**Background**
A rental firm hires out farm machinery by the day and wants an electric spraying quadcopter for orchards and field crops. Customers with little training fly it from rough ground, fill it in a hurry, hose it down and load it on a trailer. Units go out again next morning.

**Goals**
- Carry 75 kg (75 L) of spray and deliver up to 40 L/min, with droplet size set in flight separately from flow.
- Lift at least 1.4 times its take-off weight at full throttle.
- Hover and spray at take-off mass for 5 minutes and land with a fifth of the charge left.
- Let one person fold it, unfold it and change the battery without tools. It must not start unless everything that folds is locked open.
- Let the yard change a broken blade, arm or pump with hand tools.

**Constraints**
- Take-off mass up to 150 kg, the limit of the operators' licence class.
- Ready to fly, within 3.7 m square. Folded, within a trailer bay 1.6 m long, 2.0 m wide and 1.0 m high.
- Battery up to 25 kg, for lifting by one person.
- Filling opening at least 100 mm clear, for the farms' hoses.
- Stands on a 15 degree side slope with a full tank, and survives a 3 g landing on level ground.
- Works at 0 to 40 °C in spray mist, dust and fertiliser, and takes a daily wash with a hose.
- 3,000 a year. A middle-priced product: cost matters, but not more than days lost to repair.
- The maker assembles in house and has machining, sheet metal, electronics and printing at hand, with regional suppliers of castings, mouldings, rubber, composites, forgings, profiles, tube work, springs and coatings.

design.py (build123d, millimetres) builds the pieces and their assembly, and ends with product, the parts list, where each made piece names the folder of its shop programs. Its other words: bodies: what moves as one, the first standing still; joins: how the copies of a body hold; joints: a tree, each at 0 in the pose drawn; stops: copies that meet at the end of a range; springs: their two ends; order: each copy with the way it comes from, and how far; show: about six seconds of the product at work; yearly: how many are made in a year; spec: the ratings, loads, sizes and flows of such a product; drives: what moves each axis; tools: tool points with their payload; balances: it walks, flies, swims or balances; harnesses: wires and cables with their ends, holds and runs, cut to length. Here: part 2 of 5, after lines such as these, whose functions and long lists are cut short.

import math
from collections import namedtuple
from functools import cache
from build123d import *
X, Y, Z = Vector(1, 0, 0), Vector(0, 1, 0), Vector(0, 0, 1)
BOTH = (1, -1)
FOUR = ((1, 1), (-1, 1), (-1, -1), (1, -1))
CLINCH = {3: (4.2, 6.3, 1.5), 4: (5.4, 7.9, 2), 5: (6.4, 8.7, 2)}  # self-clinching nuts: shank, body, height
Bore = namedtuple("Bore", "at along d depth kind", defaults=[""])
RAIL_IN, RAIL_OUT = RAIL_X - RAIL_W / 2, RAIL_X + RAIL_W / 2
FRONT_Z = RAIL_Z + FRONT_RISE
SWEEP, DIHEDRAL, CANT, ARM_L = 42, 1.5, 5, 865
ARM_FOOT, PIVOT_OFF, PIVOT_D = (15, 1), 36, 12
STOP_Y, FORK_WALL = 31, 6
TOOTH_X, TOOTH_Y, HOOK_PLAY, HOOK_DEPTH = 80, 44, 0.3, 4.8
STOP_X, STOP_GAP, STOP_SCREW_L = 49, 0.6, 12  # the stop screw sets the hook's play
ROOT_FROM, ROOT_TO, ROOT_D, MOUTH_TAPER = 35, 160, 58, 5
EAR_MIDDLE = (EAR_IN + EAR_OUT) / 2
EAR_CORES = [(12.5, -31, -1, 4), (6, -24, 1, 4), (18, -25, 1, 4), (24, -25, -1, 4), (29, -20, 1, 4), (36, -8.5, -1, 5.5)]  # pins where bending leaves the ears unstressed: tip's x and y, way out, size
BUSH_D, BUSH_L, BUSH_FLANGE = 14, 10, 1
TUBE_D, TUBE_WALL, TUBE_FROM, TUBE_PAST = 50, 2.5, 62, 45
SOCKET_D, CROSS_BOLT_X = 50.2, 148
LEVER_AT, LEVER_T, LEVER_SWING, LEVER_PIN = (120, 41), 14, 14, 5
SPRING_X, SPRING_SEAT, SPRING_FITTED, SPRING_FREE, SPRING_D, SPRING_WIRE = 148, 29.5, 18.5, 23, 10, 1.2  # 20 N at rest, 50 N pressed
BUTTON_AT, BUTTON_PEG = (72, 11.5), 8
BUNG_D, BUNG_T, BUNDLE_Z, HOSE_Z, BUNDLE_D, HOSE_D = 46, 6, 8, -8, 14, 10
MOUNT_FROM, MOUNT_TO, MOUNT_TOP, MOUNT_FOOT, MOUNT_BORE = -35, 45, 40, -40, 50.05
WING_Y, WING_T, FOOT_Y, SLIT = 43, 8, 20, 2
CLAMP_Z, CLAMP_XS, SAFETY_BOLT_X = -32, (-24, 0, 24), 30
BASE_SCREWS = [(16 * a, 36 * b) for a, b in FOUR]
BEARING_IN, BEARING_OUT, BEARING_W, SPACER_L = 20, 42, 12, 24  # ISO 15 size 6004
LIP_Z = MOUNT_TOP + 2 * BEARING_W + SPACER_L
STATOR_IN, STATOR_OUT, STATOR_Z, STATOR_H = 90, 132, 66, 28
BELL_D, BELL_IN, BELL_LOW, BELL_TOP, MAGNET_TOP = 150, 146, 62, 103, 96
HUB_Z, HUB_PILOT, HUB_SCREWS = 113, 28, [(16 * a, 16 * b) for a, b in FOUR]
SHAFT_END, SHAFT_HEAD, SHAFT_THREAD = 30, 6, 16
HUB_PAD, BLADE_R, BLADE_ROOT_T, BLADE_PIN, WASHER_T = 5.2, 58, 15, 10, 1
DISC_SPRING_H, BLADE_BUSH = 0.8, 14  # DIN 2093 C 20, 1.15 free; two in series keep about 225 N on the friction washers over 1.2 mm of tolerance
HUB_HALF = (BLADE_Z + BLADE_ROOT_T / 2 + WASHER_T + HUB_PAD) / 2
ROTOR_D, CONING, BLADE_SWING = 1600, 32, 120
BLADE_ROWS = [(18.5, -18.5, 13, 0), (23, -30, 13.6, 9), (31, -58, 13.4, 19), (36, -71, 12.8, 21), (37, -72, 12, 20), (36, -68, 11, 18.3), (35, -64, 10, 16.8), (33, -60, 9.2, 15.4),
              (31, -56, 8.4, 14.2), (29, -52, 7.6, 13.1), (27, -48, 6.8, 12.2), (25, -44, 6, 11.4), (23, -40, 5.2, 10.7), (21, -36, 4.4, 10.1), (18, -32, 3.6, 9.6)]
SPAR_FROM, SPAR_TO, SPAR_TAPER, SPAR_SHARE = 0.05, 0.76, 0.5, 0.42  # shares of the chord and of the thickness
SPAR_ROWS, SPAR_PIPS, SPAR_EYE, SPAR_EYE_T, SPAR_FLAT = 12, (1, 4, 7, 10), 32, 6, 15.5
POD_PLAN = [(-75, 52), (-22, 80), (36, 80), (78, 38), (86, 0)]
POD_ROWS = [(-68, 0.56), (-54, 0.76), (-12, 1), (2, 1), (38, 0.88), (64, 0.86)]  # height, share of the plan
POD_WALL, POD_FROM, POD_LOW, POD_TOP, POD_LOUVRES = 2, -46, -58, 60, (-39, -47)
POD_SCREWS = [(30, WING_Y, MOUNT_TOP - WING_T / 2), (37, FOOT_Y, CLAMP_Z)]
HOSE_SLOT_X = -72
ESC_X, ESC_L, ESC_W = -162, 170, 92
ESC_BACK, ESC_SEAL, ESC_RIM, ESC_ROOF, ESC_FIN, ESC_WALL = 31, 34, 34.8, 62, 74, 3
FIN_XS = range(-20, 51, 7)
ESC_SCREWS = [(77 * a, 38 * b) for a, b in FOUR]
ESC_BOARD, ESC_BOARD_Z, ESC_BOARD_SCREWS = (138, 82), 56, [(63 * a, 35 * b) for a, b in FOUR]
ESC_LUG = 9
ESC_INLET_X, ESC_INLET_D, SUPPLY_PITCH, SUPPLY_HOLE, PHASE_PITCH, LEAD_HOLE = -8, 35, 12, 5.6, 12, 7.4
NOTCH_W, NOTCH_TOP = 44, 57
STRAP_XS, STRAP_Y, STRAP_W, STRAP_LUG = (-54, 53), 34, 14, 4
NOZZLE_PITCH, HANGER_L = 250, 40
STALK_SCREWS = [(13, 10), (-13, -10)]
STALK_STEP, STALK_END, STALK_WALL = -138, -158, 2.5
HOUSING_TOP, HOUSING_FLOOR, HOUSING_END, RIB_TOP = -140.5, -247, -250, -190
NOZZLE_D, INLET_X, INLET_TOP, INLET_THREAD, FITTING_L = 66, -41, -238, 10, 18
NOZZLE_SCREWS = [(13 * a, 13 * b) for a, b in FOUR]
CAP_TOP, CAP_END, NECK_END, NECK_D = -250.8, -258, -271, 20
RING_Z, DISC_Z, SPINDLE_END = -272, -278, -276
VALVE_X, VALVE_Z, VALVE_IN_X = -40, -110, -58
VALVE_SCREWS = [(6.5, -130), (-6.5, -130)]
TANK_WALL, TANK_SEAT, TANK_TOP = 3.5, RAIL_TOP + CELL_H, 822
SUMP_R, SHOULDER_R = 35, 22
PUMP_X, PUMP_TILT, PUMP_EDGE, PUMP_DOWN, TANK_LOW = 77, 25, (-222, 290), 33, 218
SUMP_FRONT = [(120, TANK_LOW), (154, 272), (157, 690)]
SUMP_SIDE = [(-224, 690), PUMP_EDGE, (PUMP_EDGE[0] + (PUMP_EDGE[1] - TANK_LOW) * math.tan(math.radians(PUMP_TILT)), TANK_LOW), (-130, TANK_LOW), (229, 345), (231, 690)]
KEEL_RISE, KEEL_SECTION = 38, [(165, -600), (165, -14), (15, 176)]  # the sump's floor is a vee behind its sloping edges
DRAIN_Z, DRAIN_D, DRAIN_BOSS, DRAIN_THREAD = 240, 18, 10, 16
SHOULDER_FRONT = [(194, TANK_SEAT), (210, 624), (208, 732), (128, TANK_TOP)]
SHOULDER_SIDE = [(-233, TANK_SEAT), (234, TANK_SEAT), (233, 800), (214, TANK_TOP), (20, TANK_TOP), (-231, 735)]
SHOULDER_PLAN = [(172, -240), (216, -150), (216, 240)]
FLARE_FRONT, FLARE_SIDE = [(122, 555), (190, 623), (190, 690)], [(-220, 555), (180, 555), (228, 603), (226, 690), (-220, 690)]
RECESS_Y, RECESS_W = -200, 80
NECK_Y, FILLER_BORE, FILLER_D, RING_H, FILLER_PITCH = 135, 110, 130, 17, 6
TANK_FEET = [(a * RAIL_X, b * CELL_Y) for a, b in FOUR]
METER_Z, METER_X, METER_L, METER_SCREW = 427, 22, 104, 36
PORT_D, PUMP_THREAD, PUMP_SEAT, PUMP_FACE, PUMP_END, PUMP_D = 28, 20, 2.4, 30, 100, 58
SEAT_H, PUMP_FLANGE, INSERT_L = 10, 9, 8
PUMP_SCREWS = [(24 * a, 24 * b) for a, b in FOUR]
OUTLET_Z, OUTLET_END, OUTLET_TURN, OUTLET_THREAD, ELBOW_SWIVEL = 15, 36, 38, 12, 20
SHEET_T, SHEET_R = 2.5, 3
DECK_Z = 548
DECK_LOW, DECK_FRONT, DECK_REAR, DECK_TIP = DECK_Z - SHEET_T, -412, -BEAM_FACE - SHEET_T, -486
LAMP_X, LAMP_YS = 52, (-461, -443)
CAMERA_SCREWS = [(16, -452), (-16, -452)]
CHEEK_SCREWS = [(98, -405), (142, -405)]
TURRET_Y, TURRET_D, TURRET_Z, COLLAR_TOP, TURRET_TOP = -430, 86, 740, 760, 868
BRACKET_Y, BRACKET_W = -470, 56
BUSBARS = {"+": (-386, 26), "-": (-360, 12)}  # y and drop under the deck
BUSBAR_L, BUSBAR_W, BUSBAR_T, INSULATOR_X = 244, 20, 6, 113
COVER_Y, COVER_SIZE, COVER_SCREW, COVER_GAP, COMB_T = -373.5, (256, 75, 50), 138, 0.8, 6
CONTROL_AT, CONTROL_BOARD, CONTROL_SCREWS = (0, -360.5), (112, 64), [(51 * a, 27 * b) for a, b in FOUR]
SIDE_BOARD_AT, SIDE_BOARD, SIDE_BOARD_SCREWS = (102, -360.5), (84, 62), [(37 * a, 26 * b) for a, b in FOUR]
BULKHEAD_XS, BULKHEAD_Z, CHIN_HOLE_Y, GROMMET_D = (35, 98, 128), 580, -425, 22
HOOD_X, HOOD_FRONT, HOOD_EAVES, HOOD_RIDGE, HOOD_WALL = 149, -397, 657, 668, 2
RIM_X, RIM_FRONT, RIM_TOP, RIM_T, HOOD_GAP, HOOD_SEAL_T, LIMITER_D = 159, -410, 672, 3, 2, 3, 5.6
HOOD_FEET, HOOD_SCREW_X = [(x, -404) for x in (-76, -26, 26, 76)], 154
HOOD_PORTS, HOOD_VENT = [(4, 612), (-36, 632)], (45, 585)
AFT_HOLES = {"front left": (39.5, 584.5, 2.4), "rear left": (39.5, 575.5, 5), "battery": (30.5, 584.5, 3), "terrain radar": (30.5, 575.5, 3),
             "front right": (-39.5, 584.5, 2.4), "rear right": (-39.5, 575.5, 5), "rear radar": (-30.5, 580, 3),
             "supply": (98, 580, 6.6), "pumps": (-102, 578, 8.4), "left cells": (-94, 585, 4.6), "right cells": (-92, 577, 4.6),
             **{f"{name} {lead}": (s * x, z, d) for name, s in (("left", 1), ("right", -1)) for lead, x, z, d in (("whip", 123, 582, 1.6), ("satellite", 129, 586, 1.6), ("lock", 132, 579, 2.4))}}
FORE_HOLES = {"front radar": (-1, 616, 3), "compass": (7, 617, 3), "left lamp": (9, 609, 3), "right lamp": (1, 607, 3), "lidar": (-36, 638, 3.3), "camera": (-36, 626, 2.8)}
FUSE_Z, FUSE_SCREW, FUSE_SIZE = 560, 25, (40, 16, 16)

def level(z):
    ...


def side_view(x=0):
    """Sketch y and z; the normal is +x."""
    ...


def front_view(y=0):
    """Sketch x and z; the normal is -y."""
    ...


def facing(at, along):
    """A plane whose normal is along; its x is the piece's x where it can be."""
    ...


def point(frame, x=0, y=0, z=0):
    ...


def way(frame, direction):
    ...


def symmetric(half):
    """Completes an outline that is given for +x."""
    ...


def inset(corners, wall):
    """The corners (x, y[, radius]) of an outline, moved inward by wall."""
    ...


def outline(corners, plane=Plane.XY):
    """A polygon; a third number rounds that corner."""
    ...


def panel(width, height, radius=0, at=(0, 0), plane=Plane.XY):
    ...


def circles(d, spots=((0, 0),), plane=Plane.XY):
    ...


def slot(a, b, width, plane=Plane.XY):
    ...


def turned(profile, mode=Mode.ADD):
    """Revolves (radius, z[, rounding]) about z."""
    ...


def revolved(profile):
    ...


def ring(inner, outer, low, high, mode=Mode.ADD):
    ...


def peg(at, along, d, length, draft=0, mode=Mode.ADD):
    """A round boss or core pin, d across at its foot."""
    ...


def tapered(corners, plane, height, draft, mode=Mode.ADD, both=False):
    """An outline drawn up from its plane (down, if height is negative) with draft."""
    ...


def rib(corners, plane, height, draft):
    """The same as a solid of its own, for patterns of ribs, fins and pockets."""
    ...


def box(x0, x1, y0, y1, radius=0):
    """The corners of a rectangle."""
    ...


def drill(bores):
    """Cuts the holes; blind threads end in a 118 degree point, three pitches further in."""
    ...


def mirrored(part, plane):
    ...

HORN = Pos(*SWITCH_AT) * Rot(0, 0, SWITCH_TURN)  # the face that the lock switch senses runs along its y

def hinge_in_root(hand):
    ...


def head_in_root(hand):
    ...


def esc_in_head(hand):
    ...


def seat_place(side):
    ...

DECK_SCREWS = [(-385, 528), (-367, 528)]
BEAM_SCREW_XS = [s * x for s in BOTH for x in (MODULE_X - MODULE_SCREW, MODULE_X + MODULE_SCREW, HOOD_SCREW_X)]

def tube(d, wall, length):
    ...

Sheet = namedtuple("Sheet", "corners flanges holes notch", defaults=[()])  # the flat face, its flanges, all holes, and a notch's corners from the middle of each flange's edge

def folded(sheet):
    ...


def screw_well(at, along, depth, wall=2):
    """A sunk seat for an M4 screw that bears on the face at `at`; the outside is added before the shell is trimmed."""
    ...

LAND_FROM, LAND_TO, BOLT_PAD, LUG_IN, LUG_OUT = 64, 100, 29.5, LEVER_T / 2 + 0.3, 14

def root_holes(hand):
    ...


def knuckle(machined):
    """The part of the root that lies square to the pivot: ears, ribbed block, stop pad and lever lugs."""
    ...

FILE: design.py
def root_core():
    with BuildPart() as core:
        peg((ROOT_TO, 0, 0), -X, SOCKET_D - 0.6, ROOT_TO - TUBE_FROM - 0.4, 0.6)
        peg((TUBE_FROM + 1, 0, 0), -X, BUNG_D + 0.4, BUNG_T + 1, 0.6)
        peg((TUBE_FROM - BUNG_T, 0, 0), -X, BUNG_D - 1, TUBE_FROM - BUNG_T - ROOT_FROM, MOUTH_TAPER)
    return core.part


def ear_cores(hand, side):
    with BuildPart() as cores:
        for x, y, out, d in EAR_CORES:
            for s in BOTH * (out == side):
                peg(point(hinge_in_root(hand), x, y, s * EAR_MIDDLE), Y * out, d, 70, -1)
    return cores.part


def pivot_core(hand, side):
    with BuildPart() as core:
        peg(point(hinge_in_root(hand), 0, -PIVOT_OFF, side * EAR_MIDDLE) - Z * (7 * side), Z * side, BUSH_D - 1.4, 60, -1)
    return core.part


def arm_root(hand, machined):
    """The tube's socket rises from the knuckle by the dihedral."""
    with BuildPart() as root:
        add(hinge_in_root(hand) * knuckle(machined))
        revolve(outline([(ROOT_FROM + 2, 0), (ROOT_FROM + 3, ROOT_D / 2 - 2.5), (TUBE_FROM - 2, ROOT_D / 2 - 2.5), (TUBE_FROM, ROOT_D / 2), (ROOT_TO - 26, ROOT_D / 2), (ROOT_TO - 24, ROOT_D / 2 - 1), (ROOT_TO, ROOT_D / 2 - 1), (ROOT_TO, 0)]), Axis.X)
        tapered(box(CROSS_BOLT_X - 7, CROSS_BOLT_X + 7, -BOLT_PAD, BOLT_PAD, 1), front_view(), 7, 1.5, both=True)
        peg(point(hinge_in_root(hand), SPRING_X, 20), Y, SPRING_D + 6, SPRING_SEAT - 17, 2)
        peg(point(hinge_in_root(hand), SPRING_X, SPRING_SEAT), Y, SPRING_D + 1, 5, -5, Mode.SUBTRACT)
        add([root_core(), *[core(hand, s) for core in (pivot_core, ear_cores) for s in BOTH]], mode=Mode.SUBTRACT)
        if machined:
            peg((TUBE_FROM, 0, 0), X, SOCKET_D, ROOT_TO, mode=Mode.SUBTRACT)
            peg((ROOT_TO, 0, 0), -X, SOCKET_D + 1, 2, 45, Mode.SUBTRACT)
            drill(root_holes(hand))
    return root.part


def make_arm_root_ccw(machined=True):
    return arm_root(1, machined)


def make_arm_root_cw(machined=True):
    return arm_root(-1, machined)


LEVER_HOLES = [Bore((0, 0, LEVER_T / 2), -Z, LEVER_PIN + 0.2, LEVER_T + 1), *[Bore((BUTTON_AT[0] + s * BUTTON_PEG, BUTTON_AT[1], 0), -Y, 4, 7) for s in BOTH]]
LEVER_UNDER, LEVER_BACK, LEVER_END, LEVER_SEAT = 5.5, 13, 88, (SPRING_X - LEVER_AT[0], SPRING_SEAT + SPRING_FITTED - LEVER_AT[1], 0)


def make_lock_lever(machined=True):
    """Its hook lies behind the fork's tooth, in line with the pin, so that load doesn't lift it.

    The heel rests on the arm root; the horn rides over the tooth as the arm swings home, and is what the lock switch senses."""
    hook, over = TOOTH_X - LEVER_AT[0] - HOOK_PLAY, TOOTH_Y - LEVER_AT[1] + 0.5
    tip, heel = TOOTH_Y - LEVER_AT[1] - HOOK_DEPTH, STOP_Y - STOP_GAP - LEVER_AT[1]
    horn = [(*tuple(point(HORN, x, y) - LEVER_AT)[:2], *r) for x, y, *r in ((4, 7, 1.5), (0, 7, 1), (0, -6))]
    plan = [(hook, tip), (hook, over), (-28, over, 1.5), (-27, heel), (-23, heel), (-20, over, 2), (-9, over, 2), (-4.5, -6, 4), (4.5, -6, 4), (10, LEVER_UNDER, 3), (LEVER_END, LEVER_UNDER), (LEVER_END, BUTTON_AT[1], 2), (14, BUTTON_AT[1], 10), (0, 9, 10),
            (-16, LEVER_BACK, 10), (hook - 1, LEVER_BACK, 4), *horn, (hook - 1, tip)]
    with BuildPart() as lever:
        tapered(plan, Plane.XY, LEVER_T / 2, 1.8, both=True)
        for s in BOTH:
            peg((0, 0, 0), Z * s, LEVER_PIN - 0.7, LEVER_T / 2, -2, Mode.SUBTRACT)
            tapered(box(hook + 2, -10, 6.5, 9.5, 1.2), level(s * LEVER_T / 2), -s * 4.5, 3, Mode.SUBTRACT)
        if machined:
            drill(LEVER_HOLES)
            peg(LEVER_SEAT, -Y, SPRING_D + 1, 5, mode=Mode.SUBTRACT)
    return lever.part


def make_lock_button():
    with BuildPart() as button:
        tapered(box(-15, 15, -9, 9, 4), Plane.XY, 3, 3)
        for x in range(-10, 11, 5):
            tapered(box(x - 1, x + 1, -6, 6), level(3), 1, 20)
        for s in BOTH:
            peg((s * BUTTON_PEG, 0, 0), -Z, 4.1, 4.5, 0.55)
    return button.part


def make_lock_spring():
    return tube(SPRING_D, SPRING_WIRE, SPRING_FITTED)


def make_root_bung():
    """Grips the wires where they leave the arm; its second hole takes the hose, or drains a front arm."""
    with BuildPart() as bung:
        peg((0, 0, 0), Z, BUNG_D + 0.6, BUNG_T)
        peg((0, BUNDLE_Z, 0), Z, BUNDLE_D, BUNG_T, mode=Mode.SUBTRACT)
        peg((0, HOSE_Z, 0), Z, HOSE_D, BUNG_T, mode=Mode.SUBTRACT)
    return bung.part


def arm_tube(hand):
    head = head_in_root(hand)
    esc = head * esc_in_head(hand)
    with BuildPart() as arm:
        with BuildSketch(side_view(TUBE_FROM)):
            Circle(TUBE_D / 2)
            Circle(TUBE_D / 2 - TUBE_WALL, mode=Mode.SUBTRACT)
        extrude(amount=ARM_L + TUBE_PAST - TUBE_FROM)
        drill([Bore((CROSS_BOLT_X, 0, TUBE_D / 2), -Z, 6.2, TUBE_D + 1), Bore(point(head, SAFETY_BOLT_X, TUBE_D / 2), way(head, -Y), 4.1, TUBE_D + 1),
               Bore(point(esc, ESC_INLET_X, 0, TUBE_D / 2), way(esc, -Z), 32, 14)])
        extrude(slot((HOSE_SLOT_X - 14, 0), (HOSE_SLOT_X + 14, 0), 14, Plane(head)), -TUBE_D, mode=Mode.SUBTRACT)  # hose way and drain
    return arm.part


def make_arm_tube_ccw():
    return arm_tube(1)


def make_arm_tube_cw():
    return arm_tube(-1)


# ======== Motor
def clamp_holes(xs):
    """Screws across the slit, and the two that carry a nozzle's stalk."""
    return [*[Bore((x, FOOT_Y, CLAMP_Z), -Y, 5.5, FOOT_Y) for x in xs], *[Bore((x, -FOOT_Y, CLAMP_Z), Y, 5, FOOT_Y, "tap") for x in xs],
            *[Bore((x, y, MOUNT_FOOT), Z, 5, 10, "blind tap") for x, y in STALK_SCREWS]]


CLAMP_R = 29
MOUNT_HOLES = [*clamp_holes(CLAMP_XS), *[Bore((x, y, MOUNT_TOP), -Z, 6.6, WING_T + 1) for x, y in BASE_SCREWS], *[Bore((SAFETY_BOLT_X, s * CLAMP_R, 0), Y * -s, 4.1, 6) for s in BOTH],
               *[Bore((x, s * y, z), Y * -s, 4, 9, "blind tap") for x, y, z in POD_SCREWS for s in BOTH]]
HANGER_HOLES = clamp_holes([0])


def clamp_section(x, wings):
    with BuildSketch(side_view(x)) as section:
        Circle(CLAMP_R)
        add(outline(box(-FOOT_Y, FOOT_Y, MOUNT_FOOT, -15, 1.5)))
        for s in BOTH * wings:
            add(outline([(s * y, *rest) for y, *rest in [(17, 15), (24, 10), (25, MOUNT_TOP - WING_T, 3), (WING_Y, MOUNT_TOP - WING_T, 0.5), (WING_Y, MOUNT_TOP, 0.5), (17, MOUNT_TOP, 0.5)]]))
        Circle(MOUNT_BORE / 2, mode=Mode.SUBTRACT)
    return section.sketch


def slit():
    extrude(panel(SLIT, 24, at=(0, CLAMP_Z), plane=side_view()), MOUNT_TO, both=True, mode=Mode.SUBTRACT)


def make_motor_mount(machined=True):
    with BuildPart() as mount:
        extrude(clamp_section(MOUNT_FROM, True), MOUNT_TO - MOUNT_FROM)
        if machined:
            drill(MOUNT_HOLES)
            slit()
    return mount.part


def make_nozzle_hanger(machined=True):
    with BuildPart() as hanger:
        extrude(clamp_section(-HANGER_L / 2, False), HANGER_L)
        if machined:
            drill(HANGER_HOLES)
            slit()
    return hanger.part


BASE_HOLES = [Bore((x, y, MOUNT_TOP), Z, 6, 17.5, "blind tap") for x, y in BASE_SCREWS]
BASE_PARTING, BASE_TOP, LIP_D, SEAT_D = 46, LIP_Z + 4, 36, STATOR_IN - 0.04
BEARING_SEAT = BEARING_OUT - 0.03  # P7, still tight when the tower is warm


def make_motor_base(machined=True):
    """Bearing tower, stator seat and a spoked guard ring."""
    low = MOUNT_TOP - 0.5
    with BuildPart() as base:
        turned([(20.6, low), (46.6, low), (47, BASE_PARTING), (46.6, STATOR_Z + 0.4), (45.9, STATOR_Z + 0.4), (45.4, BASE_TOP), (42.4, BASE_TOP), (41.2, 44.5, 1.5), (25.8, 44.5, 1.5),
                (24.6, BASE_TOP), (17, BASE_TOP), (17.4, LIP_Z - 0.4), (19.4, LIP_Z - 0.4)])
        turned([(61.5, BASE_PARTING), (65, BASE_PARTING), (64.6, 58), (62.2, 58)])
        with PolarLocations(0, 6):
            add(rib(box(45, 63.5, -2.5, 2.5), level(BASE_PARTING), 8, 3.5))
        with PolarLocations(0, 4):
            add(rib(box(23, 44, -2.4, 2.4), level(44), 36, 1.6))
        with Locations(*BASE_SCREWS):
            peg((0, 0, 44), Z, 13, 11, 3)
            peg((0, 0, low), Z, 4.5, 12, 2, Mode.SUBTRACT)
        if machined:
            turned([(0, 30), (50, 30), (50, MOUNT_TOP), (BEARING_SEAT / 2 + 0.5, MOUNT_TOP), (BEARING_SEAT / 2, MOUNT_TOP + 0.5), (BEARING_SEAT / 2, LIP_Z), (LIP_D / 2, LIP_Z), (LIP_D / 2, 100), (0, 100)], Mode.SUBTRACT)
            turned([(SEAT_D / 2, STATOR_Z), (50, STATOR_Z), (50, BASE_TOP), (SEAT_D / 2 - 0.5, BASE_TOP), (SEAT_D / 2, BASE_TOP - 0.5)], Mode.SUBTRACT)
            drill(BASE_HOLES)
    return base.part


BELL_HOLES = [Bore((x, y, HUB_Z), -Z, 6, 16, "tap") for x, y in HUB_SCREWS]


def bell_vents():
    return [Rot(0, 0, angle) * rib([(38, -8, 3), (63, -17, 4), (63, 17, 4), (38, 8, 3)], level(BELL_TOP - 3.5), 4.5, -6) for angle in range(0, 360, 45)]


def rim_slots():
    return [Rot(0, 0, angle) * rib([(66, -14, 1), (80, -18), (80, 18), (66, 14, 1)], level(BELL_TOP - 5), 6, -4) for angle in range(0, 360, 45)]


def make_motor_bell(machined=True):
    """Carries the magnet ring; its vents and ribs fan air through the windings."""
    rim, top = BELL_D / 2, HUB_Z + 0.5
    with BuildPart() as bell:
        turned([(72.6, BELL_LOW), (rim + 0.6, BELL_LOW), (rim, BELL_TOP - 3), (rim - 4, BELL_TOP), (31.5, BELL_TOP, 1.5), (31, top), (9.4, top), (8.5, LIP_Z - 0.4), (13, LIP_Z - 0.4), (13.3, BASE_TOP + 2),
                (14.5, BASE_TOP + 3), (15.2, HUB_Z - 4.5, 1), (27.3, HUB_Z - 4.5, 1), (28, BELL_TOP - 3.5, 1.5), (69.8, BELL_TOP - 3.5, 1), (70.2, MAGNET_TOP - 0.4), (71.6, MAGNET_TOP - 0.4)])
        with PolarLocations(0, 4, start_angle=45):
            add(rib(box(25.2, 30, -4.6, 4.6), level(HUB_Z - 4), -10, 2.5))
        with Locations(*HUB_SCREWS):
            peg((0, 0, HUB_Z - 4), -Z, 11.6, 10, 2.5)
            peg((0, 0, top), -Z, 4.5, 11, 2, Mode.SUBTRACT)
        add(bell_vents() + rim_slots(), mode=Mode.SUBTRACT)
        with PolarLocations(0, 8, start_angle=22.5):
            add(rib(box(30, 68, -1.6, 1.6), level(BELL_TOP - 0.5), 2.5, 6))
        if machined:
            turned([(0, 50), (BELL_IN / 2 + 0.5, 50), (BELL_IN / 2 + 0.5, BELL_LOW), (BELL_IN / 2, BELL_LOW + 0.5), (BELL_IN / 2, MAGNET_TOP), (60, MAGNET_TOP), (60, LIP_Z), (BEARING_IN / 2, LIP_Z),
                    (BEARING_IN / 2, HUB_Z - 0.6), (BEARING_IN / 2 + 0.6, HUB_Z), (40, HUB_Z), (40, 130), (0, 130)], Mode.SUBTRACT)
            drill(BELL_HOLES)
    return bell.part


SHAFT_BORE, SHAFT_RELIEF = 8, (13.6, MOUNT_TOP + 0.5, MOUNT_TOP + 3.5)
SHAFT_PROFILE = [(SHAFT_THREAD / 2 - 1, SHAFT_END), (SHAFT_THREAD / 2, SHAFT_END + 1), (SHAFT_THREAD / 2, SHAFT_RELIEF[2]), (BEARING_IN / 2 - 0.5, SHAFT_RELIEF[2]), (BEARING_IN / 2, SHAFT_RELIEF[2] + 0.5), (BEARING_IN / 2, LIP_Z + 1),
                 (BEARING_IN / 2 + 0.02, LIP_Z + 2), (BEARING_IN / 2 + 0.02, HUB_Z), (HUB_PILOT / 2 - 0.03, HUB_Z), (HUB_PILOT / 2 - 0.03, HUB_Z + SHAFT_HEAD)]


def make_motor_shaft():
    """Pressed through the bell; its head takes the lift and centres the hub."""
    with BuildPart() as shaft:
        turned([(SHAFT_BORE / 2, SHAFT_END), *SHAFT_PROFILE, (SHAFT_BORE / 2, HUB_Z + SHAFT_HEAD)])
        ring(SHAFT_RELIEF[0], SHAFT_THREAD + 1, *SHAFT_RELIEF[1:], Mode.SUBTRACT)
    return shaft.part


INNER_SPACER, OUTER_SPACER = (25, 2.4), (BEARING_OUT - 0.2, 2.4)  # outside and wall


def make_inner_spacer():
    return tube(*INNER_SPACER, SPACER_L)


def make_outer_spacer():
    return tube(*OUTER_SPACER, SPACER_L)


# ======== Rotor
HUB_HOLES = [*[Bore((x, y, HUB_HALF), -Z, 6.6, HUB_HALF + 1) for x, y in HUB_SCREWS], *[Bore((s * BLADE_R, 0, HUB_PAD), -Z, BLADE_PIN, HUB_PAD + 1, "ream") for s in BOTH]]
HUB_STOCK = 1


def make_hub_plate(machined=True):
    """Two of these meet at their bosses, with the blades between their pads."""
    stock = HUB_STOCK * (not machined)
    with BuildPart() as plate:
        tapered([(-80, -19, 17), (0, -35, 60), (80, -19, 17), (80, 19, 17), (0, 35, 60), (-80, 19, 17)], level(-HUB_STOCK), HUB_PAD, 5)
        turned([(0, 0), (32.5, 0), (32.5, 3.6), (30, 5.6, 2), (29, HUB_HALF + HUB_STOCK), (0, HUB_HALF + HUB_STOCK)])
        for s in BOTH:
            peg((s * BLADE_R, 0, 3.5), Z, 36, HUB_PAD - 3.5 + stock, 20)
        if machined:
            extrude(panel(200, 100), HUB_HALF, mode=Mode.INTERSECT)
            peg((0, 0, 0), Z, HUB_PILOT, HUB_HALF, mode=Mode.SUBTRACT)
            drill(HUB_HOLES)
    return plate.part


def blade_line(row, face, spar=False):
    """Points from leading to trailing edge at a station: on the back (1), the camber line (0) or the face (-1)."""
    lead, trail, thick, pitch = BLADE_ROWS[row]
    span = row / (len(BLADE_ROWS) - 1)
    start, end, share = (SPAR_FROM, SPAR_TO - SPAR_TAPER * span ** 2, SPAR_SHARE) if spar else (0, 1, 1)
    spots = []
    for step in (0, 0.04, 0.12, 0.3, 0.5, 0.75, 1):
        f = start + (end - start) * step
        y = lead + (trail - lead) * f
        camber = 0.16 * (lead - trail) * f * (1 - f) * min(row / 2, 1)
        half = share * (0.6 + (thick / 2 - 0.6) * 3.08 * f ** 0.5 * (1 - f) ** 1.5)
        spots.append(Vector(span * (ROTOR_D / 2 - BLADE_R), y, y * math.tan(math.radians(pitch)) + camber + face * half + CONING * span ** 1.3))
    return spots


def blade_section(row, spar=False):
    back, face = blade_line(row, 1, spar), blade_line(row, -1, spar)
    with BuildLine() as section:
        Spline(*back)
        Line(back[-1], face[-1])
        Spline(*reversed(face))
        Line(face[0], back[0])
    return Face(section.wire())


@cache
def blade_body():
    with BuildPart() as body:
        loft([blade_section(row) for row in range(len(BLADE_ROWS))])
        turned([(0, -BLADE_ROOT_T / 2), (19.9, -BLADE_ROOT_T / 2), (20, 0), (19.9, BLADE_ROOT_T / 2), (0, BLADE_ROOT_T / 2)])
    return body.part


@cache
def spar_body():
    """Its pips centre it in the second mould."""
    with BuildPart() as spar:
        loft([blade_section(row, True) for row in range(SPAR_ROWS)])
        for s in BOTH:
            peg((0, 0, 0), Z * s, SPAR_EYE, SPAR_EYE_T / 2, 2)
            for row in SPAR_PIPS:
                peg(blade_line(row, 0, True)[4], Z * s, 4, 9, 3)
        split(bisect_by=side_view(-SPAR_FLAT), keep=Keep.TOP)
    return spar.part


def blade_shot(mode=None):
    """What lies inside the spar, or outside it; without a mode, the whole blade."""
    with BuildPart() as shot:
        add(blade_body())
        if mode:
            add(spar_body(), mode=mode)
        peg((0, 0, -BLADE_ROOT_T), Z, BLADE_BUSH, 2 * BLADE_ROOT_T, mode=Mode.SUBTRACT)
    return shot.part


@cache
def make_blade_spar_ccw():
    """The first of the blade's two shots"""
    return blade_shot(Mode.INTERSECT)


def make_blade_spar_cw():
    return mirrored(make_blade_spar_ccw(), Plane.XZ)


@cache
def make_blade_ccw():
    return blade_shot(Mode.SUBTRACT)


def make_blade_cw():
    return mirrored(make_blade_ccw(), Plane.XZ)


def pod_body(wall=0):
    plan = POD_PLAN + [(x, -y) for x, y in reversed(POD_PLAN[:-1])]
    with BuildPart() as body:
        loft([outline(inset([(x * share if x > -60 else x, y * share) for x, y in plan], wall * (1.3 if z < -20 else 1.05)), level(z)) for z, share in POD_ROWS], ruled=True)
        for at in POD_SCREWS * bool(wall):
            peg(at, Y, 13.4, 70, -1.2, Mode.SUBTRACT)
    return body.part


def pod_trim():
    with BuildPart() as trim:
        tapered([(POD_FROM, POD_LOW, 16), (100, POD_LOW), (100, POD_TOP), (POD_FROM, POD_TOP), (POD_FROM + 16, 0)], front_view(0.2), -90, 1.5)
    return trim.part


def pod_vent():
    """The air inlet between the two covers."""
    with BuildPart() as vent:
        tapered(box(40, 100, -80, -43), front_view(), -13, 12)
    return vent.part


def pod_louvres():
    return [rib(box(-12, 12, z - 1.2, z + 1.2, 1), front_view(55), -25, -1.5) for z in POD_LOUVRES]


@cache
def make_left_pod_cover():
    with BuildPart() as cover:
        add(pod_body())
        add(pod_body(POD_WALL), mode=Mode.SUBTRACT)
        add(pod_trim(), mode=Mode.INTERSECT)
        add([pod_vent(), *pod_louvres()], mode=Mode.SUBTRACT)
        for at in POD_SCREWS:
            screw_well(at, Y, 70)
    return cover.part


def make_right_pod_cover():
    return mirrored(make_left_pod_cover(), Plane.XZ)


# ======== Speed controller
ESC_CASE_HOLES = [*[Bore((x, y, ESC_RIM), Z, 4, ESC_LUG + 1, "tap") for x, y in ESC_SCREWS], *[Bore((x, y, ESC_BOARD_Z), Z, 3, 7.5, "blind tap") for x, y in ESC_BOARD_SCREWS]]
ESC_PLAN = box(-ESC_L / 2, ESC_L / 2, -ESC_W / 2, ESC_W / 2, 8)


def esc_room():
    """The inside of the case, round its four screw columns."""
    x, y = ESC_L / 2 - ESC_WALL, ESC_W / 2 - ESC_WALL
    quarter = [(x, y - 10, 2), (x - 10, y - 10, 4), (x - 10, y, 2)]
    return symmetric([*[(a, -b, r) for a, b, r in reversed(quarter)], *quarter])


def esc_notches():
    """One in each end wall: for the lamp's lens inboard and the lead gland outboard."""
    with BuildPart() as notches:
        for s in BOTH:
            tapered(box(s * ESC_L / 2 - 9, s * ESC_L / 2 + 9, -NOTCH_W / 2, NOTCH_W / 2), level(ESC_RIM), NOTCH_TOP - ESC_RIM, 3)
    return notches.part


def make_controller_case(drilled=True):
    with BuildPart() as case:
        tapered(ESC_PLAN, level(ESC_RIM), ESC_ROOF - ESC_RIM, 2)
        fillet(case.edges().group_by(Axis.Z)[-1], 2.5)
        add([rib(box(*sorted((a * 74.3, a * 95)), *sorted((b * 35.3, b * 55)), 2.5), level(ESC_RIM + ESC_LUG), 20, -2) for a, b in FOUR], mode=Mode.SUBTRACT)
        with Locations(*[(x, 0) for x in FIN_XS]):
            add(rib(box(-1.4, 1.4, 4 - ESC_W / 2, ESC_W / 2 - 4), level(ESC_ROOF), ESC_FIN - ESC_ROOF, 2.8))
        with Locations(*ESC_BOARD_SCREWS):
            peg((0, 0, ESC_ROOF), Z, 8, 5, 4)
        tapered(box(-56, -30, -24, 24, 3), level(ESC_ROOF), 1.5, 20)
        tapered(esc_room(), level(ESC_RIM), ESC_ROOF - ESC_WALL - ESC_RIM, 2, Mode.SUBTRACT)
        with Locations(*ESC_BOARD_SCREWS):
            peg((0, 0, ESC_BOARD_Z), Z, 6.5, 4, -6)
        add(esc_notches(), mode=Mode.SUBTRACT)
        drill(ESC_CASE_HOLES * drilled)
    return case.part


STRAP_SCREWS = [(x, s * STRAP_Y) for x in STRAP_XS for s in BOTH]
SADDLE_Z = 6
ESC_BACK_HOLES = [Bore((x, y, SADDLE_Z), Z, 4, 12, "blind tap") for x, y in STRAP_SCREWS]


def make_controller_back(drilled=True):
    """The case's lid; its ribs saddle the tube and wall the cable inlet off from spray."""
    with BuildPart() as back:
        with Locations(*[(x, 0) for x in (*STRAP_XS, -41, -28, 14, 27, 40, 66)]):
            add(rib(box(-2, 2, -44, 44), level(ESC_BACK), SADDLE_Z + 1 - ESC_BACK, 2))
        add([rib(box(-28, 14, s * 20.5 - 1.8, s * 20.5 + 1.8), level(ESC_BACK), SADDLE_Z + 4 - ESC_BACK, 2) for s in BOTH])
        extrude(outline(symmetric([(32, SADDLE_Z), (42, ESC_BACK)]), side_view()), ESC_L, both=True, mode=Mode.INTERSECT)
        peg((-ESC_L, 0, 0), X, TUBE_D, 2 * ESC_L, mode=Mode.SUBTRACT)
        with Locations(*STRAP_SCREWS):
            peg((0, 0, SADDLE_Z), Z, 8, ESC_BACK - SADDLE_Z, -1.2)
        tapered(ESC_PLAN, level(ESC_SEAL), ESC_BACK - ESC_SEAL, 3)
        peg((ESC_INLET_X, 0, ESC_SEAL), -Z, ESC_INLET_D, 4, -5, Mode.SUBTRACT)
        with Locations(*ESC_SCREWS):
            peg((0, 0, ESC_SEAL), -Z, 4.4, 4, -4, Mode.SUBTRACT)
        drill(ESC_BACK_HOLES * drilled)
    return back.part


GASKET_T = 1


def make_controller_gasket():
    with BuildPart() as gasket:
        extrude(outline(ESC_PLAN), GASKET_T)
        extrude(outline(inset(esc_room(), 1)), GASKET_T, mode=Mode.SUBTRACT)
        extrude(circles(4.5, ESC_SCREWS), GASKET_T, mode=Mode.SUBTRACT)
    return gasket.part


INLET_SEAL_T = 2
INLET_HOLES = {"plus": ((ESC_INLET_X, -SUPPLY_PITCH / 2), LEAD_HOLE), "minus": ((ESC_INLET_X, SUPPLY_PITCH / 2), LEAD_HOLE), "bus": ((ESC_INLET_X - 4, 13), 2.4), "nozzles": ((ESC_INLET_X - 6, -12.5), 5.4)}


def inlet_seal(*leads):
    """The sealant that fills the gaps between the wires isn't drawn"""
    with BuildPart() as seal:
        extrude(circles(ESC_INLET_D + 11, [(ESC_INLET_X, 0)]), INLET_SEAL_T)
        for at, d in map(INLET_HOLES.get, leads):
            extrude(circles(d, [at]), INLET_SEAL_T, mode=Mode.SUBTRACT)
    return seal.part


def make_front_inlet_seal():
    return inlet_seal("plus", "minus", "bus")


def make_rear_inlet_seal():
    return inlet_seal(*INLET_HOLES)


NOTCH_H = NOTCH_TOP - ESC_RIM
NOTCH_PLACE = Pos(ESC_L / 2 - ESC_WALL, 0, ESC_RIM) * Rot(0, -2, 0) * Plane((0, 0, NOTCH_H / 2), Y, X).location  # z points out through the end wall
NOTCH_PLAN = symmetric([(NOTCH_W / 2 - 0.1, 0.1 - NOTCH_H / 2), (NOTCH_W / 2 - 1.3, NOTCH_H / 2 - 0.15)])
GLAND_HOLES = [(k * PHASE_PITCH, 5) for k in (-1, 0, 1)]  # the phases' bullet plugs go in through them


def make_lead_gland():
    with BuildPart() as gland:
        tapered(inset(NOTCH_PLAN, -0.2), Plane.XY, 6, 1)
        tapered(box(-25, 25, 0.3 - NOTCH_H / 2, NOTCH_H / 2, 1), Plane.XY, -2, 1)
        extrude(circles(LEAD_HOLE, GLAND_HOLES, level(-2)), 8, mode=Mode.SUBTRACT)
    return gland.part


def make_lamp_lens():
    plan = [(x, y, 3) for x, y in NOTCH_PLAN]
    with BuildPart() as lens:
        tapered(plan, Plane.XY, 17, 3)
        fillet(lens.edges().group_by(Axis.Z)[-1], 2)
        tapered(box(-25, 25, 0.1 - NOTCH_H / 2, NOTCH_H / 2, 1), Plane.XY, -1.8, 2)
        tapered(inset(plan, 1.7), level(-1.8), 17, 3, Mode.SUBTRACT)
    return lens.part

def make_tube_strap():
    """Draws the controller's saddle onto the tube."""
    top = SADDLE_Z - 1
    with BuildPart() as strap:
        with BuildSketch(side_view()):
            Circle(TUBE_D / 2 + 2.5)
            split(bisect_by=Plane.XZ, keep=Keep.TOP)
            add(outline(symmetric([(TUBE_D / 2 + 2.5, 0), (TUBE_D / 2 + 2.6, top - STRAP_LUG), (50, top - STRAP_LUG), (50, top)])))
            Circle(TUBE_D / 2, mode=Mode.SUBTRACT)
            add(outline(symmetric([(TUBE_D / 2, 0), (TUBE_D / 2 + 0.2, top)])), mode=Mode.SUBTRACT)
        extrude(amount=STRAP_W, both=True)
        tapered(box(-STRAP_W / 2, STRAP_W / 2, -STRAP_Y - 6, STRAP_Y + 6, 3), level(top), -40, 1.5, Mode.INTERSECT)
        extrude(circles(4.5, [(0, s * STRAP_Y) for s in BOTH]), top, mode=Mode.SUBTRACT)
    return strap.part


# ======== Nozzles
JOINT_Z, LEAD_X, BOX_TOP = -150, -33, -72
CROSS_PIN_D, CROSS_PIN_L = 6, 60.4
STALK_HOLES = [*[Bore((0, s * NOZZLE_D / 2, JOINT_Z), Y * -s, 3.4, 4) for s in BOTH], *[Bore((VALVE_X, y, z), X, 3.4, 4) for y, z in VALVE_SCREWS]]
HOUSING_HOLES = [*[Bore((0, s * 30.2, JOINT_Z), Y * -s, CROSS_PIN_D + 0.1, 4) for s in BOTH], Bore((INLET_X, 0, HOUSING_END), Z, INLET_THREAD, INLET_TOP - HOUSING_END + 1, "fine tap")]
CROSS_PIN_HOLES = [Bore((0, 0, s * CROSS_PIN_L / 2), Z * -s, 3, 7, "blind tap") for s in BOTH]


def make_cross_pin():
    """The housing hangs on it, and the stalk is screwed to its ends."""
    with BuildPart() as pin:
        Cylinder(CROSS_PIN_D / 2, CROSS_PIN_L)
        drill(CROSS_PIN_HOLES)
    return pin.part


def stalk_body(wall=0):
    with BuildPart() as body:
        turned([(0, MOUNT_FOOT - wall), (24.5 - wall, MOUNT_FOOT - wall, 3.5 - wall), (27.5 - wall, STALK_STEP + 3 - wall), (NOZZLE_D / 2 - 0.25 - wall, STALK_STEP - wall), (NOZZLE_D / 2 - wall, STALK_END), (0, STALK_END)])
        tapered(inset(box(VALVE_X - 0.48, -15, -15, 15, 4.5), wall), level(STALK_END), BOX_TOP - STALK_END - wall, 1)
    return body.part


def make_nozzle_stalk(drilled=True):
    """The box on its side carries the valve and leads the motor's cable out."""
    with BuildPart() as stalk:
        add(stalk_body())
        add(stalk_body(STALK_WALL), mode=Mode.SUBTRACT)
        extrude(circles(5.5, STALK_SCREWS, level(MOUNT_FOOT)), -STALK_WALL, mode=Mode.SUBTRACT)
        extrude(circles(6, [(LEAD_X + 1, 0)], level(BOX_TOP)), -STALK_WALL, mode=Mode.SUBTRACT)
        drill(STALK_HOLES * drilled)
    return stalk.part


def make_nozzle_housing(drilled=True):
    with BuildPart() as housing:
        turned([(0, HOUSING_END), (31.3, HOUSING_END), (30.55, RIB_TOP), (30.05, HOUSING_TOP), (0, HOUSING_TOP)])
        with PolarLocations(0, 18, start_angle=-153, angular_range=324):
            add(rib(box(29, NOZZLE_D / 2 + 0.4, -1.5, 1.5), level(HOUSING_END), RIB_TOP - HOUSING_END, 0.6))
        extrude(foot_plan(HOUSING_END), HOUSING_FLOOR - HOUSING_END)
        peg((INLET_X, 0, HOUSING_FLOOR), Z, 15.4, INLET_TOP - HOUSING_FLOOR, 1)
        peg((0, 0, HOUSING_TOP), -Z, 56.2, HOUSING_TOP - HOUSING_FLOOR, 0.55, Mode.SUBTRACT)
        peg((INLET_X, 0, HOUSING_END), Z, 8.6, INLET_TOP - HOUSING_END, 0.6, Mode.SUBTRACT)
        extrude(circles(3.4, NOZZLE_SCREWS, level(HOUSING_END)), 4, mode=Mode.SUBTRACT)
        extrude(circles(12.1, plane=level(HOUSING_END)), 4, mode=Mode.SUBTRACT)
        drill(HOUSING_HOLES * drilled)
    return housing.part


def foot_plan(z, wall=0):
    """The nozzle's foot, with the ear for its inlet."""
    with BuildSketch(level(z)) as plan:
        Circle(NOZZLE_D / 2 + 1 - wall)
        SlotCenterPoint((INLET_X / 2, 0), (INLET_X, 0), 16 - 2 * wall)
        fillet(plan.vertices().filter_by(lambda v: -35 < v.X < -25), 2 + wall)
    return plan.sketch


def make_nozzle_gasket():
    with BuildPart() as gasket:
        extrude(foot_plan(0), GASKET_T)
        for d, spots in ((3.4, NOZZLE_SCREWS), (11.4, [(0, 0)]), (INLET_THREAD + 0.4, [(INLET_X, 0)])):
            extrude(circles(d, spots), GASKET_T, mode=Mode.SUBTRACT)
    return gasket.part


def make_feed_cap():
    """Leads the liquid from the inlet to the neck, where it falls round the shaft onto the disc."""
    with BuildPart() as cap:
        loft([foot_plan(CAP_TOP), foot_plan(CAP_END, 0.4)], ruled=True)
        loft([foot_plan(CAP_TOP, 2.2), foot_plan(CAP_END + 2, 2.5)], ruled=True, mode=Mode.SUBTRACT)
        with Locations(*NOZZLE_SCREWS):
            peg((0, 0, CAP_END), Z, 7.6, CAP_TOP - CAP_END, 1.5)
        peg((0, 0, CAP_END), -Z, NECK_D, CAP_END - NECK_END, 1)
        peg((0, 0, CAP_END + 2), -Z, NECK_D - 4, 20, 1, Mode.SUBTRACT)
        extrude(circles(3.4, NOZZLE_SCREWS, level(CAP_END)), 10, mode=Mode.SUBTRACT)
    return cap.part


def make_mist_ring():
    """Its teeth stand round the disc and break the droplets a second time."""
    with BuildPart() as part:
        turned([(NECK_D / 2 - 0.02, CAP_END), (NECK_D / 2 + 2, CAP_END), (NECK_D / 2 + 2.3, RING_Z, 1.5), (NOZZLE_D / 2 - 0.1, RING_Z), (NOZZLE_D / 2, RING_Z - 2), (NECK_D / 2 - 0.3, RING_Z - 2)])
        with PolarLocations(0, 30):
            add(rib(box(30.2, 32.6, -1.6, 1.6), level(RING_Z - 2), -7, 2))
        extrude(circles(6.5, NOZZLE_SCREWS, level(RING_Z)), -2, mode=Mode.SUBTRACT)  # for the cap's screws and their key
    return part.part


def flatted(d, flat, plane):
    """A shaft's section with one flat."""
    with BuildSketch(plane) as section:
        Circle(d / 2)
        split(bisect_by=side_view(flat), keep=Keep.BOTTOM)
    return section.sketch


def make_mist_disc():
    with BuildPart() as disc:
        turned([(1.4, DISC_Z - 2), (29, DISC_Z - 2), (28.9, DISC_Z), (5.2, DISC_Z, 1), (5, SPINDLE_END + 6), (1.4, SPINDLE_END + 6)])
        with PolarLocations(0, 12):
            add(rib(box(11, 28, -0.7, 0.7), level(DISC_Z), 2.5, 3))
        extrude(flatted(6.04, 2.52, level(SPINDLE_END)), 7, mode=Mode.SUBTRACT)
    return disc.part


# ======== Tank and pumps
def tank_lobe(front, side, plan, radius, wall, plan_plane=Plane.XY):
    """A solid with the given front, side and plan views and all its edges rounded."""
    with BuildPart() as lobe:
        extrude(outline(inset(symmetric(front), radius), front_view()), 400, both=True)
        extrude(outline(inset(side, radius), side_view()), 400, both=True, mode=Mode.INTERSECT)
        if plan:
            extrude(outline(inset(symmetric(plan), radius), plan_plane), 1000, both=True, mode=Mode.INTERSECT)
        offset(amount=radius - wall, kind=Kind.ARC)
    return lobe.part


@cache
def tank_body(wall=0):
    with BuildPart() as body:
        add(tank_lobe(SUMP_FRONT, SUMP_SIDE, KEEL_SECTION, SUMP_R, wall, Plane((0, *SUMP_SIDE[3]), X, Y.rotate(Axis.X, KEEL_RISE))))
        add(tank_lobe(FLARE_FRONT, FLARE_SIDE, None, SUMP_R, wall))
        with BuildPart(mode=Mode.SUBTRACT):
            extrude(outline(inset(symmetric([(RECESS_W / 2 + 40, RECESS_Y - 45), (RECESS_W / 2, RECESS_Y, 14)]), -wall)), 1000)
            extrude(outline(inset([(-260, 0), (-190, 0), (-190, 535), (-260, 650)], -wall), side_view()), 200, both=True, mode=Mode.INTERSECT)
        add(tank_lobe(SHOULDER_FRONT, SHOULDER_SIDE, SHOULDER_PLAN, SHOULDER_R, wall))
        add(tank_lobe([(25, TANK_LOW - 3), (26, 280)], box(RECESS_Y, -150, TANK_LOW - 3, 280), None, 12, wall))  # the drain's well
    return body.part


TANK_HOLES = [*[Bore(seat_place(s).position, way(seat_place(s), -Z), PORT_D, TANK_WALL + 2) for s in BOTH], *[Bore((x, y, TANK_SEAT), Z, 6, TANK_WALL + 2) for x, y in TANK_FEET],
              *[Bore((0, RECESS_Y, METER_Z + s * METER_SCREW), Y, 6, TANK_WALL + 2) for s in BOTH], Bore((0, RECESS_Y, DRAIN_Z), Y, DRAIN_D, TANK_WALL + 2)]


def make_tank():
    """Holds 75 L."""
    with BuildPart() as tank:
        add(tank_body())
        add(tank_body(TANK_WALL), mode=Mode.SUBTRACT)
        peg((0, NECK_Y, TANK_TOP), -Z, FILLER_BORE, TANK_WALL, mode=Mode.SUBTRACT)
        drill(TANK_HOLES)
    return tank.part


LID_SKIRT, VENT_D = 15, 12


def make_filler_ring():
    r = FILLER_D / 2
    return revolved([(FILLER_BORE / 2, 0), (r, 0), (r, RING_H), (r - 6, RING_H), (r - 6, 3), (FILLER_BORE / 2, 3)])


def make_tank_lid():
    r = FILLER_D / 2
    with BuildPart() as lid:
        turned([(VENT_D / 2, 0), (r, 0), (r + 0.2, -LID_SKIRT), (r + 3.2, -LID_SKIRT), (r + 2.8, 3, 3), (14, 3), (13.5, 9, 2), (VENT_D / 2, 9)])
        with PolarLocations(0, 18):
            add(rib(box(r + 2, r + 6, -1.3, 1.3), level(-LID_SKIRT), LID_SKIRT - 1, 1))
    return lid.part


def make_drain_boss():
    return tube(26, (26 - DRAIN_THREAD) / 2, DRAIN_BOSS)


def make_drain_plug():
    with BuildPart() as plug:
        turned([(0, 1 - DRAIN_BOSS), (DRAIN_THREAD / 2, 1 - DRAIN_BOSS), (DRAIN_THREAD / 2, 0), (12, 0), (12, 3), (0, 3)])
        extrude(panel(5, 22, 2), 12)
    return plug.part


SPIGOT_END, CHAMBER_D = -7, 50
SEAT_RING, SEAT_GROOVE = 2.5, (32, 3.4)  # the O-ring's cord, and its recess
SEAT_LEAD, SEAT_LEAD_ANGLE, SEAT_LEAD_R = 2, 20, 0.5  # the recess's ISO 3601-2 lead-in, and the round on its edges
SEAT_MOUTH = SEAT_GROOVE[0] + 2 * SEAT_LEAD * math.tan(math.radians(SEAT_LEAD_ANGLE))
SPIGOT_COLLAR_D, SPIGOT_COLLAR_H = 32, 1.5  # pushes the O-ring past the lead-in and keeps it there
SPIGOT_COLLAR_Z = PUMP_SEAT - SPIGOT_COLLAR_H
EYE_CHAMFER = 2.4  # on the inlet's inner edge; keeps the wall even behind the collar
CASING_HOLES = [Bore((0, 0, SPIGOT_END), Z, PUMP_THREAD, 13, "fine tap"), Bore((OUTLET_END, 0, OUTLET_Z), -X, OUTLET_THREAD, 12.5, "fine tap")]


def make_pump_seat():
    """Welded on the tank by its foot ring; four screws hold the pump on it from outside."""
    bore, mouth, floor = SEAT_GROOVE[0] / 2, SEAT_MOUTH / 2, SEAT_H - SPIGOT_COLLAR_H - SEAT_GROOVE[1]
    with BuildPart() as seat:
        turned([(0, 0), (18.6, 0), (18.8, SEAT_H), (0, SEAT_H)])
        tapered(box(-30, 30, -30, 30, 6), level(SEAT_H), -4, 1.5)
        with PolarLocations(0, 4, start_angle=45):
            add(rib(box(17, 31, -1.8, 1.8), level(SEAT_H), -SEAT_H, 1.5))
        with Locations(*PUMP_SCREWS):
            peg((0, 0, SEAT_H), -Z, 11, SEAT_H, 1.5)
            peg((0, 0, SEAT_H), -Z, 5, SEAT_H, 0.55, Mode.SUBTRACT)
        peg((0, 0, 0), Z, PORT_D, SEAT_H, -0.6, Mode.SUBTRACT)
        turned([(0, floor), (bore - 0.04, floor), (bore, SEAT_H - SEAT_LEAD, SEAT_LEAD_R), (mouth, SEAT_H, SEAT_LEAD_R), (mouth + 1, SEAT_H), (mouth + 1, SEAT_H + 1), (0, SEAT_H + 1)], Mode.SUBTRACT)
    return seat.part


def pump_outlet():
    with BuildPart() as passage:
        peg((OUTLET_END, 0, OUTLET_Z), -X, 10, OUTLET_END - 20, 0.8)
    return passage.part


def make_pump_casing(drilled=True):
    """Its spigot seals in the seat's O-ring and carries the strainer, which comes out with it for cleaning."""
    r, spigot, collar, floor = CHAMBER_D / 2, PORT_D / 2 - 0.03, SPIGOT_COLLAR_D / 2, PUMP_SEAT + 3
    mouth = r + SEAT_LEAD * math.tan(math.radians(SEAT_LEAD_ANGLE))  # the motor's O-ring has the same lead-in as the seat's
    with BuildPart() as casing:
        turned([(0, SPIGOT_END), (spigot - 0.8, SPIGOT_END), (spigot - 0.08, SPIGOT_END + 2), (spigot, SPIGOT_COLLAR_Z), (collar, SPIGOT_COLLAR_Z), (collar + 0.1, PUMP_SEAT),
                (r + 2.6, PUMP_SEAT, 4), (r + 3, PUMP_FACE), (0, PUMP_FACE)])
        tapered(box(-30, 30, -30, 30, 6), level(PUMP_FACE), -4, 1.5)
        with PolarLocations(0, 4, start_angle=45):
            add(rib(box(r + 1, 31, -1.5, 1.5), level(PUMP_FACE), PUMP_SEAT + 4 - PUMP_FACE, 0.8))
        with Locations(*PUMP_SCREWS):
            peg((0, 0, PUMP_FACE), -Z, 10, PUMP_FACE - PUMP_SEAT, 0.8)
            peg((0, 0, PUMP_SEAT), Z, 4.4, PUMP_FACE, -0.55, Mode.SUBTRACT)
        peg((r - 2, 0, OUTLET_Z), X, 18, OUTLET_END - r + 2, 0.8)
        turned([(0, SPIGOT_END), (8.8, SPIGOT_END), (9.1, floor - EYE_CHAMFER), (9.1 + EYE_CHAMFER, floor), (r - 0.4, floor, 1.5), (r, PUMP_FACE - SEAT_LEAD, SEAT_LEAD_R),
                (mouth, PUMP_FACE, SEAT_LEAD_R), (mouth + 1, PUMP_FACE), (mouth + 1, PUMP_FACE + 1), (0, PUMP_FACE + 1)], Mode.SUBTRACT)
        add(pump_outlet(), mode=Mode.SUBTRACT)
        drill(CASING_HOLES * drilled)
    return casing.part


IMPELLER_Z, IMPELLER_NOSE, PUMP_SHAFT_END = 22, 12, 14.5


def make_impeller():
    """3 bar at 11000 rpm, which sends 20 L/min through meter, hose and valve."""
    with BuildPart() as impeller:
        turned([(1.7, IMPELLER_Z), (23, IMPELLER_Z), (22.9, IMPELLER_Z - 2.5), (5.6, IMPELLER_Z - 2.5, 1), (5.3, IMPELLER_NOSE, 1.5), (1.7, IMPELLER_NOSE)])
        with PolarLocations(0, 6):
            add(rib([(8, -1), (15, 0), (22.1, 4.4), (21.3, 6.1), (14.3, 2), (8, 1)], level(IMPELLER_Z - 2.5), -13, 1))
        extrude(flatted(6.06, 2.53, level(IMPELLER_Z)), PUMP_SHAFT_END - IMPELLER_Z, mode=Mode.SUBTRACT)
    return impeller.part


# ======== Nose
DECK_EDGE, DECK_BEND = RAIL_IN - SHEET_R - SHEET_T, DECK_REAR - SHEET_R
BULKHEAD_Y = DECK_REAR + SHEET_T
DECK_FLANGE_END = DECK_SCREWS[1][0] + 9  # well short of the bulkhead, so that the sheet follows the frame as it twists
STANDOFFS = [(s * SIDE_BOARD_AT[0] + x, SIDE_BOARD_AT[1] + y) for s in BOTH for x, y in SIDE_BOARD_SCREWS]
DAMPERS = [(CONTROL_AT[0] + x, CONTROL_AT[1] + y) for x, y in CONTROL_SCREWS]
LAMP_SCREWS = [(s * LAMP_X, y) for s in BOTH for y in LAMP_YS]
DECK = Sheet(
    symmetric([(40, DECK_TIP, 6), (61, -468, 6), (61, DECK_FRONT, 3), (DECK_EDGE, DECK_FRONT), (DECK_EDGE, DECK_BEND - 18, 20), (RIM_X, DECK_BEND - 6), (RIM_X, DECK_BEND)]),
    [((RIM_X, DECK_BEND), (-RIM_X, DECK_BEND), RIM_TOP - DECK_LOW), ((DECK_EDGE, DECK_FRONT), (DECK_EDGE, DECK_FLANGE_END), -27), ((-DECK_EDGE, DECK_FLANGE_END), (-DECK_EDGE, DECK_FRONT), -27)],
    [*[Bore((x, y, 0), Z, 4.2, SHEET_T + 1, "drill") for x, y in STANDOFFS],
     *[Bore((x, y, 0), Z, CLINCH[3][0], SHEET_T + 1, "drill") for x, y in DAMPERS],
     *[Bore((x, y, 0), Z, 4.5, SHEET_T + 1) for x, y in LAMP_SCREWS + CAMERA_SCREWS],
     *[Bore((x, y, 0), Z, 3.6, SHEET_T + 1) for x, y in symmetric(CHEEK_SCREWS)],
     *[Bore((s * FUSE_SCREW, BULKHEAD_Y, FUSE_Z - DECK_LOW), -Y, 3, SHEET_T + 1, "drill") for s in BOTH],
     *[Bore((s * INSULATOR_X, y, 0), Z, CLINCH[5][0], SHEET_T + 1, "drill") for s in BOTH for y, _ in BUSBARS.values()],
     *[Bore((s * COVER_SCREW, COVER_Y, 0), Z, CLINCH[4][0], SHEET_T + 1, "drill") for s in BOTH],
     Bore((0, CHIN_HOLE_Y, 0), Z, GROMMET_D, SHEET_T + 1),
     *[Bore((x, y, 0), Z, CLINCH[4][0], SHEET_T + 1, "drill") for x, y in HOOD_FEET],
     *[Bore((s * x, BULKHEAD_Y, BULKHEAD_Z - DECK_LOW), -Y, GROMMET_D, SHEET_T + 1) for x in BULKHEAD_XS for s in BOTH],
     *[Bore((x, BULKHEAD_Y, FRONT_Z - DECK_LOW), -Y, 4.5, SHEET_T + 1) for x in BEAM_SCREW_XS],
     *[Bore((s * RAIL_IN, y, z - DECK_LOW), X * -s, 5.5, SHEET_T + 1) for s in BOTH for y, z in DECK_SCREWS]])


def make_deck():
    return folded(DECK)


# The hood and its seal lie in the corner between deck and bulkhead, and leave their moulds along its diagonal.
HOOD_PLACE = Rot(45, 0, 0)
IN_HOOD = HOOD_PLACE.inverse()
RIM_Y, RIM_Z = DECK_REAR - HOOD_GAP, DECK_Z + HOOD_GAP
HOOD_SCREWS = [*[((x, y, RIM_Z + RIM_T), Z) for x, y in HOOD_FEET], *[((s * HOOD_SCREW_X, RIM_Y - RIM_T, FRONT_Z), -Y) for s in BOTH]]
HOOD_HOLES = [*[Bore(point(IN_HOOD, *at), way(IN_HOOD, -out), LIMITER_D, RIM_T + 1) for at, out in HOOD_SCREWS],
              *[Bore(point(IN_HOOD, x, HOOD_FRONT, z), way(IN_HOOD, Y), d, HOOD_WALL + 1) for spots, d in ((HOOD_PORTS, GROMMET_D), ([HOOD_VENT], 5)) for x, z in spots]]


def hood_corner(gap, *radius):
    """The room that begins this far from deck and bulkhead."""
    with BuildPart() as room:
        extrude(outline([(DECK_REAR - gap, DECK_Z + gap, *radius), (DECK_REAR - gap, 900), (-700, 900), (-700, DECK_Z + gap)], side_view()), 220, both=True)
    return IN_HOOD * room.part


def hood_body(wall=0):
    with BuildPart() as body:
        extrude(outline(inset([(HOOD_FRONT, 535), (-310, 535), (-310, HOOD_RIDGE + 2), (HOOD_FRONT, HOOD_EAVES, 8)], wall), side_view()), RIM_X, both=True)
        extrude(outline(symmetric([(HOOD_X - wall + 0.5, 30), (HOOD_X - wall - 2.5, -150)]), facing((0, RIM_Y, RIM_Z), Y + Z)), 200, both=True, mode=Mode.INTERSECT)
    return IN_HOOD * body.part


def make_avionics_hood(drilled=True):
    """Shuts the boards, the link unit and the computer off from spray and wash water"""
    with BuildPart() as hood:
        extrude(IN_HOOD * outline(symmetric([(84, RIM_FRONT, 4), (85, HOOD_FRONT - 1.5), (RIM_X - 1.5, HOOD_FRONT - 1.5), (RIM_X, DECK_REAR)]), level(DECK_Z)), RIM_TOP - DECK_Z)
        add(hood_corner(HOOD_GAP + RIM_T), mode=Mode.SUBTRACT)
        add(hood_body())
        add(hood_corner(HOOD_GAP), mode=Mode.INTERSECT)
        add(hood_body(HOOD_WALL), mode=Mode.SUBTRACT)
        drill(HOOD_HOLES * drilled)
    return hood.part


HOOD_SQUEEZE = (HOOD_SEAL_T - HOOD_GAP) / 2  # on each face


def make_hood_seal():
    """Closed-cell foam, which the hood squeezes by a third"""
    with BuildPart() as seal:
        add(hood_body(-2))
        add(hood_corner(-HOOD_SQUEEZE, SHEET_R + HOOD_SQUEEZE), mode=Mode.INTERSECT)
        add([hood_corner(HOOD_GAP + HOOD_SQUEEZE), hood_body(5)], mode=Mode.SUBTRACT)
    return seal.part


def cable_seal(corners, holes, thickness=INLET_SEAL_T):
    """Sketched in the aircraft's x and z. The sealant between the wires of a bundle isn't drawn"""
    with BuildPart() as seal:
        extrude(outline(corners), thickness)
        drill([Bore((x, z, 0), Z, d, thickness + 1) for x, z, d in holes])
    return seal.part


def make_bulkhead_seal():
    return cable_seal(box(-143, 143, BULKHEAD_Z - 16, BULKHEAD_Z + 16, 8), AFT_HOLES.values())


def make_hood_inlet_seal():
    return cable_seal([(-53, 622, 8), (-8, 595, 8), (21, 595, 8), (21, 624, 8), (-24, 649, 8), (-53, 649, 8)], FORE_HOLES.values())


# The bracket's flat face stands upright; its y points down and its flanges aft.
BRACKET_PLACE = Pos(0, BRACKET_Y, TURRET_Z) * Rot(-90, 0, 0)
BRACKET_H = TURRET_Z - DECK_Z
BRACKET_PLAN = box(-BRACKET_W / 2, BRACKET_W / 2, SHEET_R + SHEET_T, BRACKET_H - SHEET_R - SHEET_T)
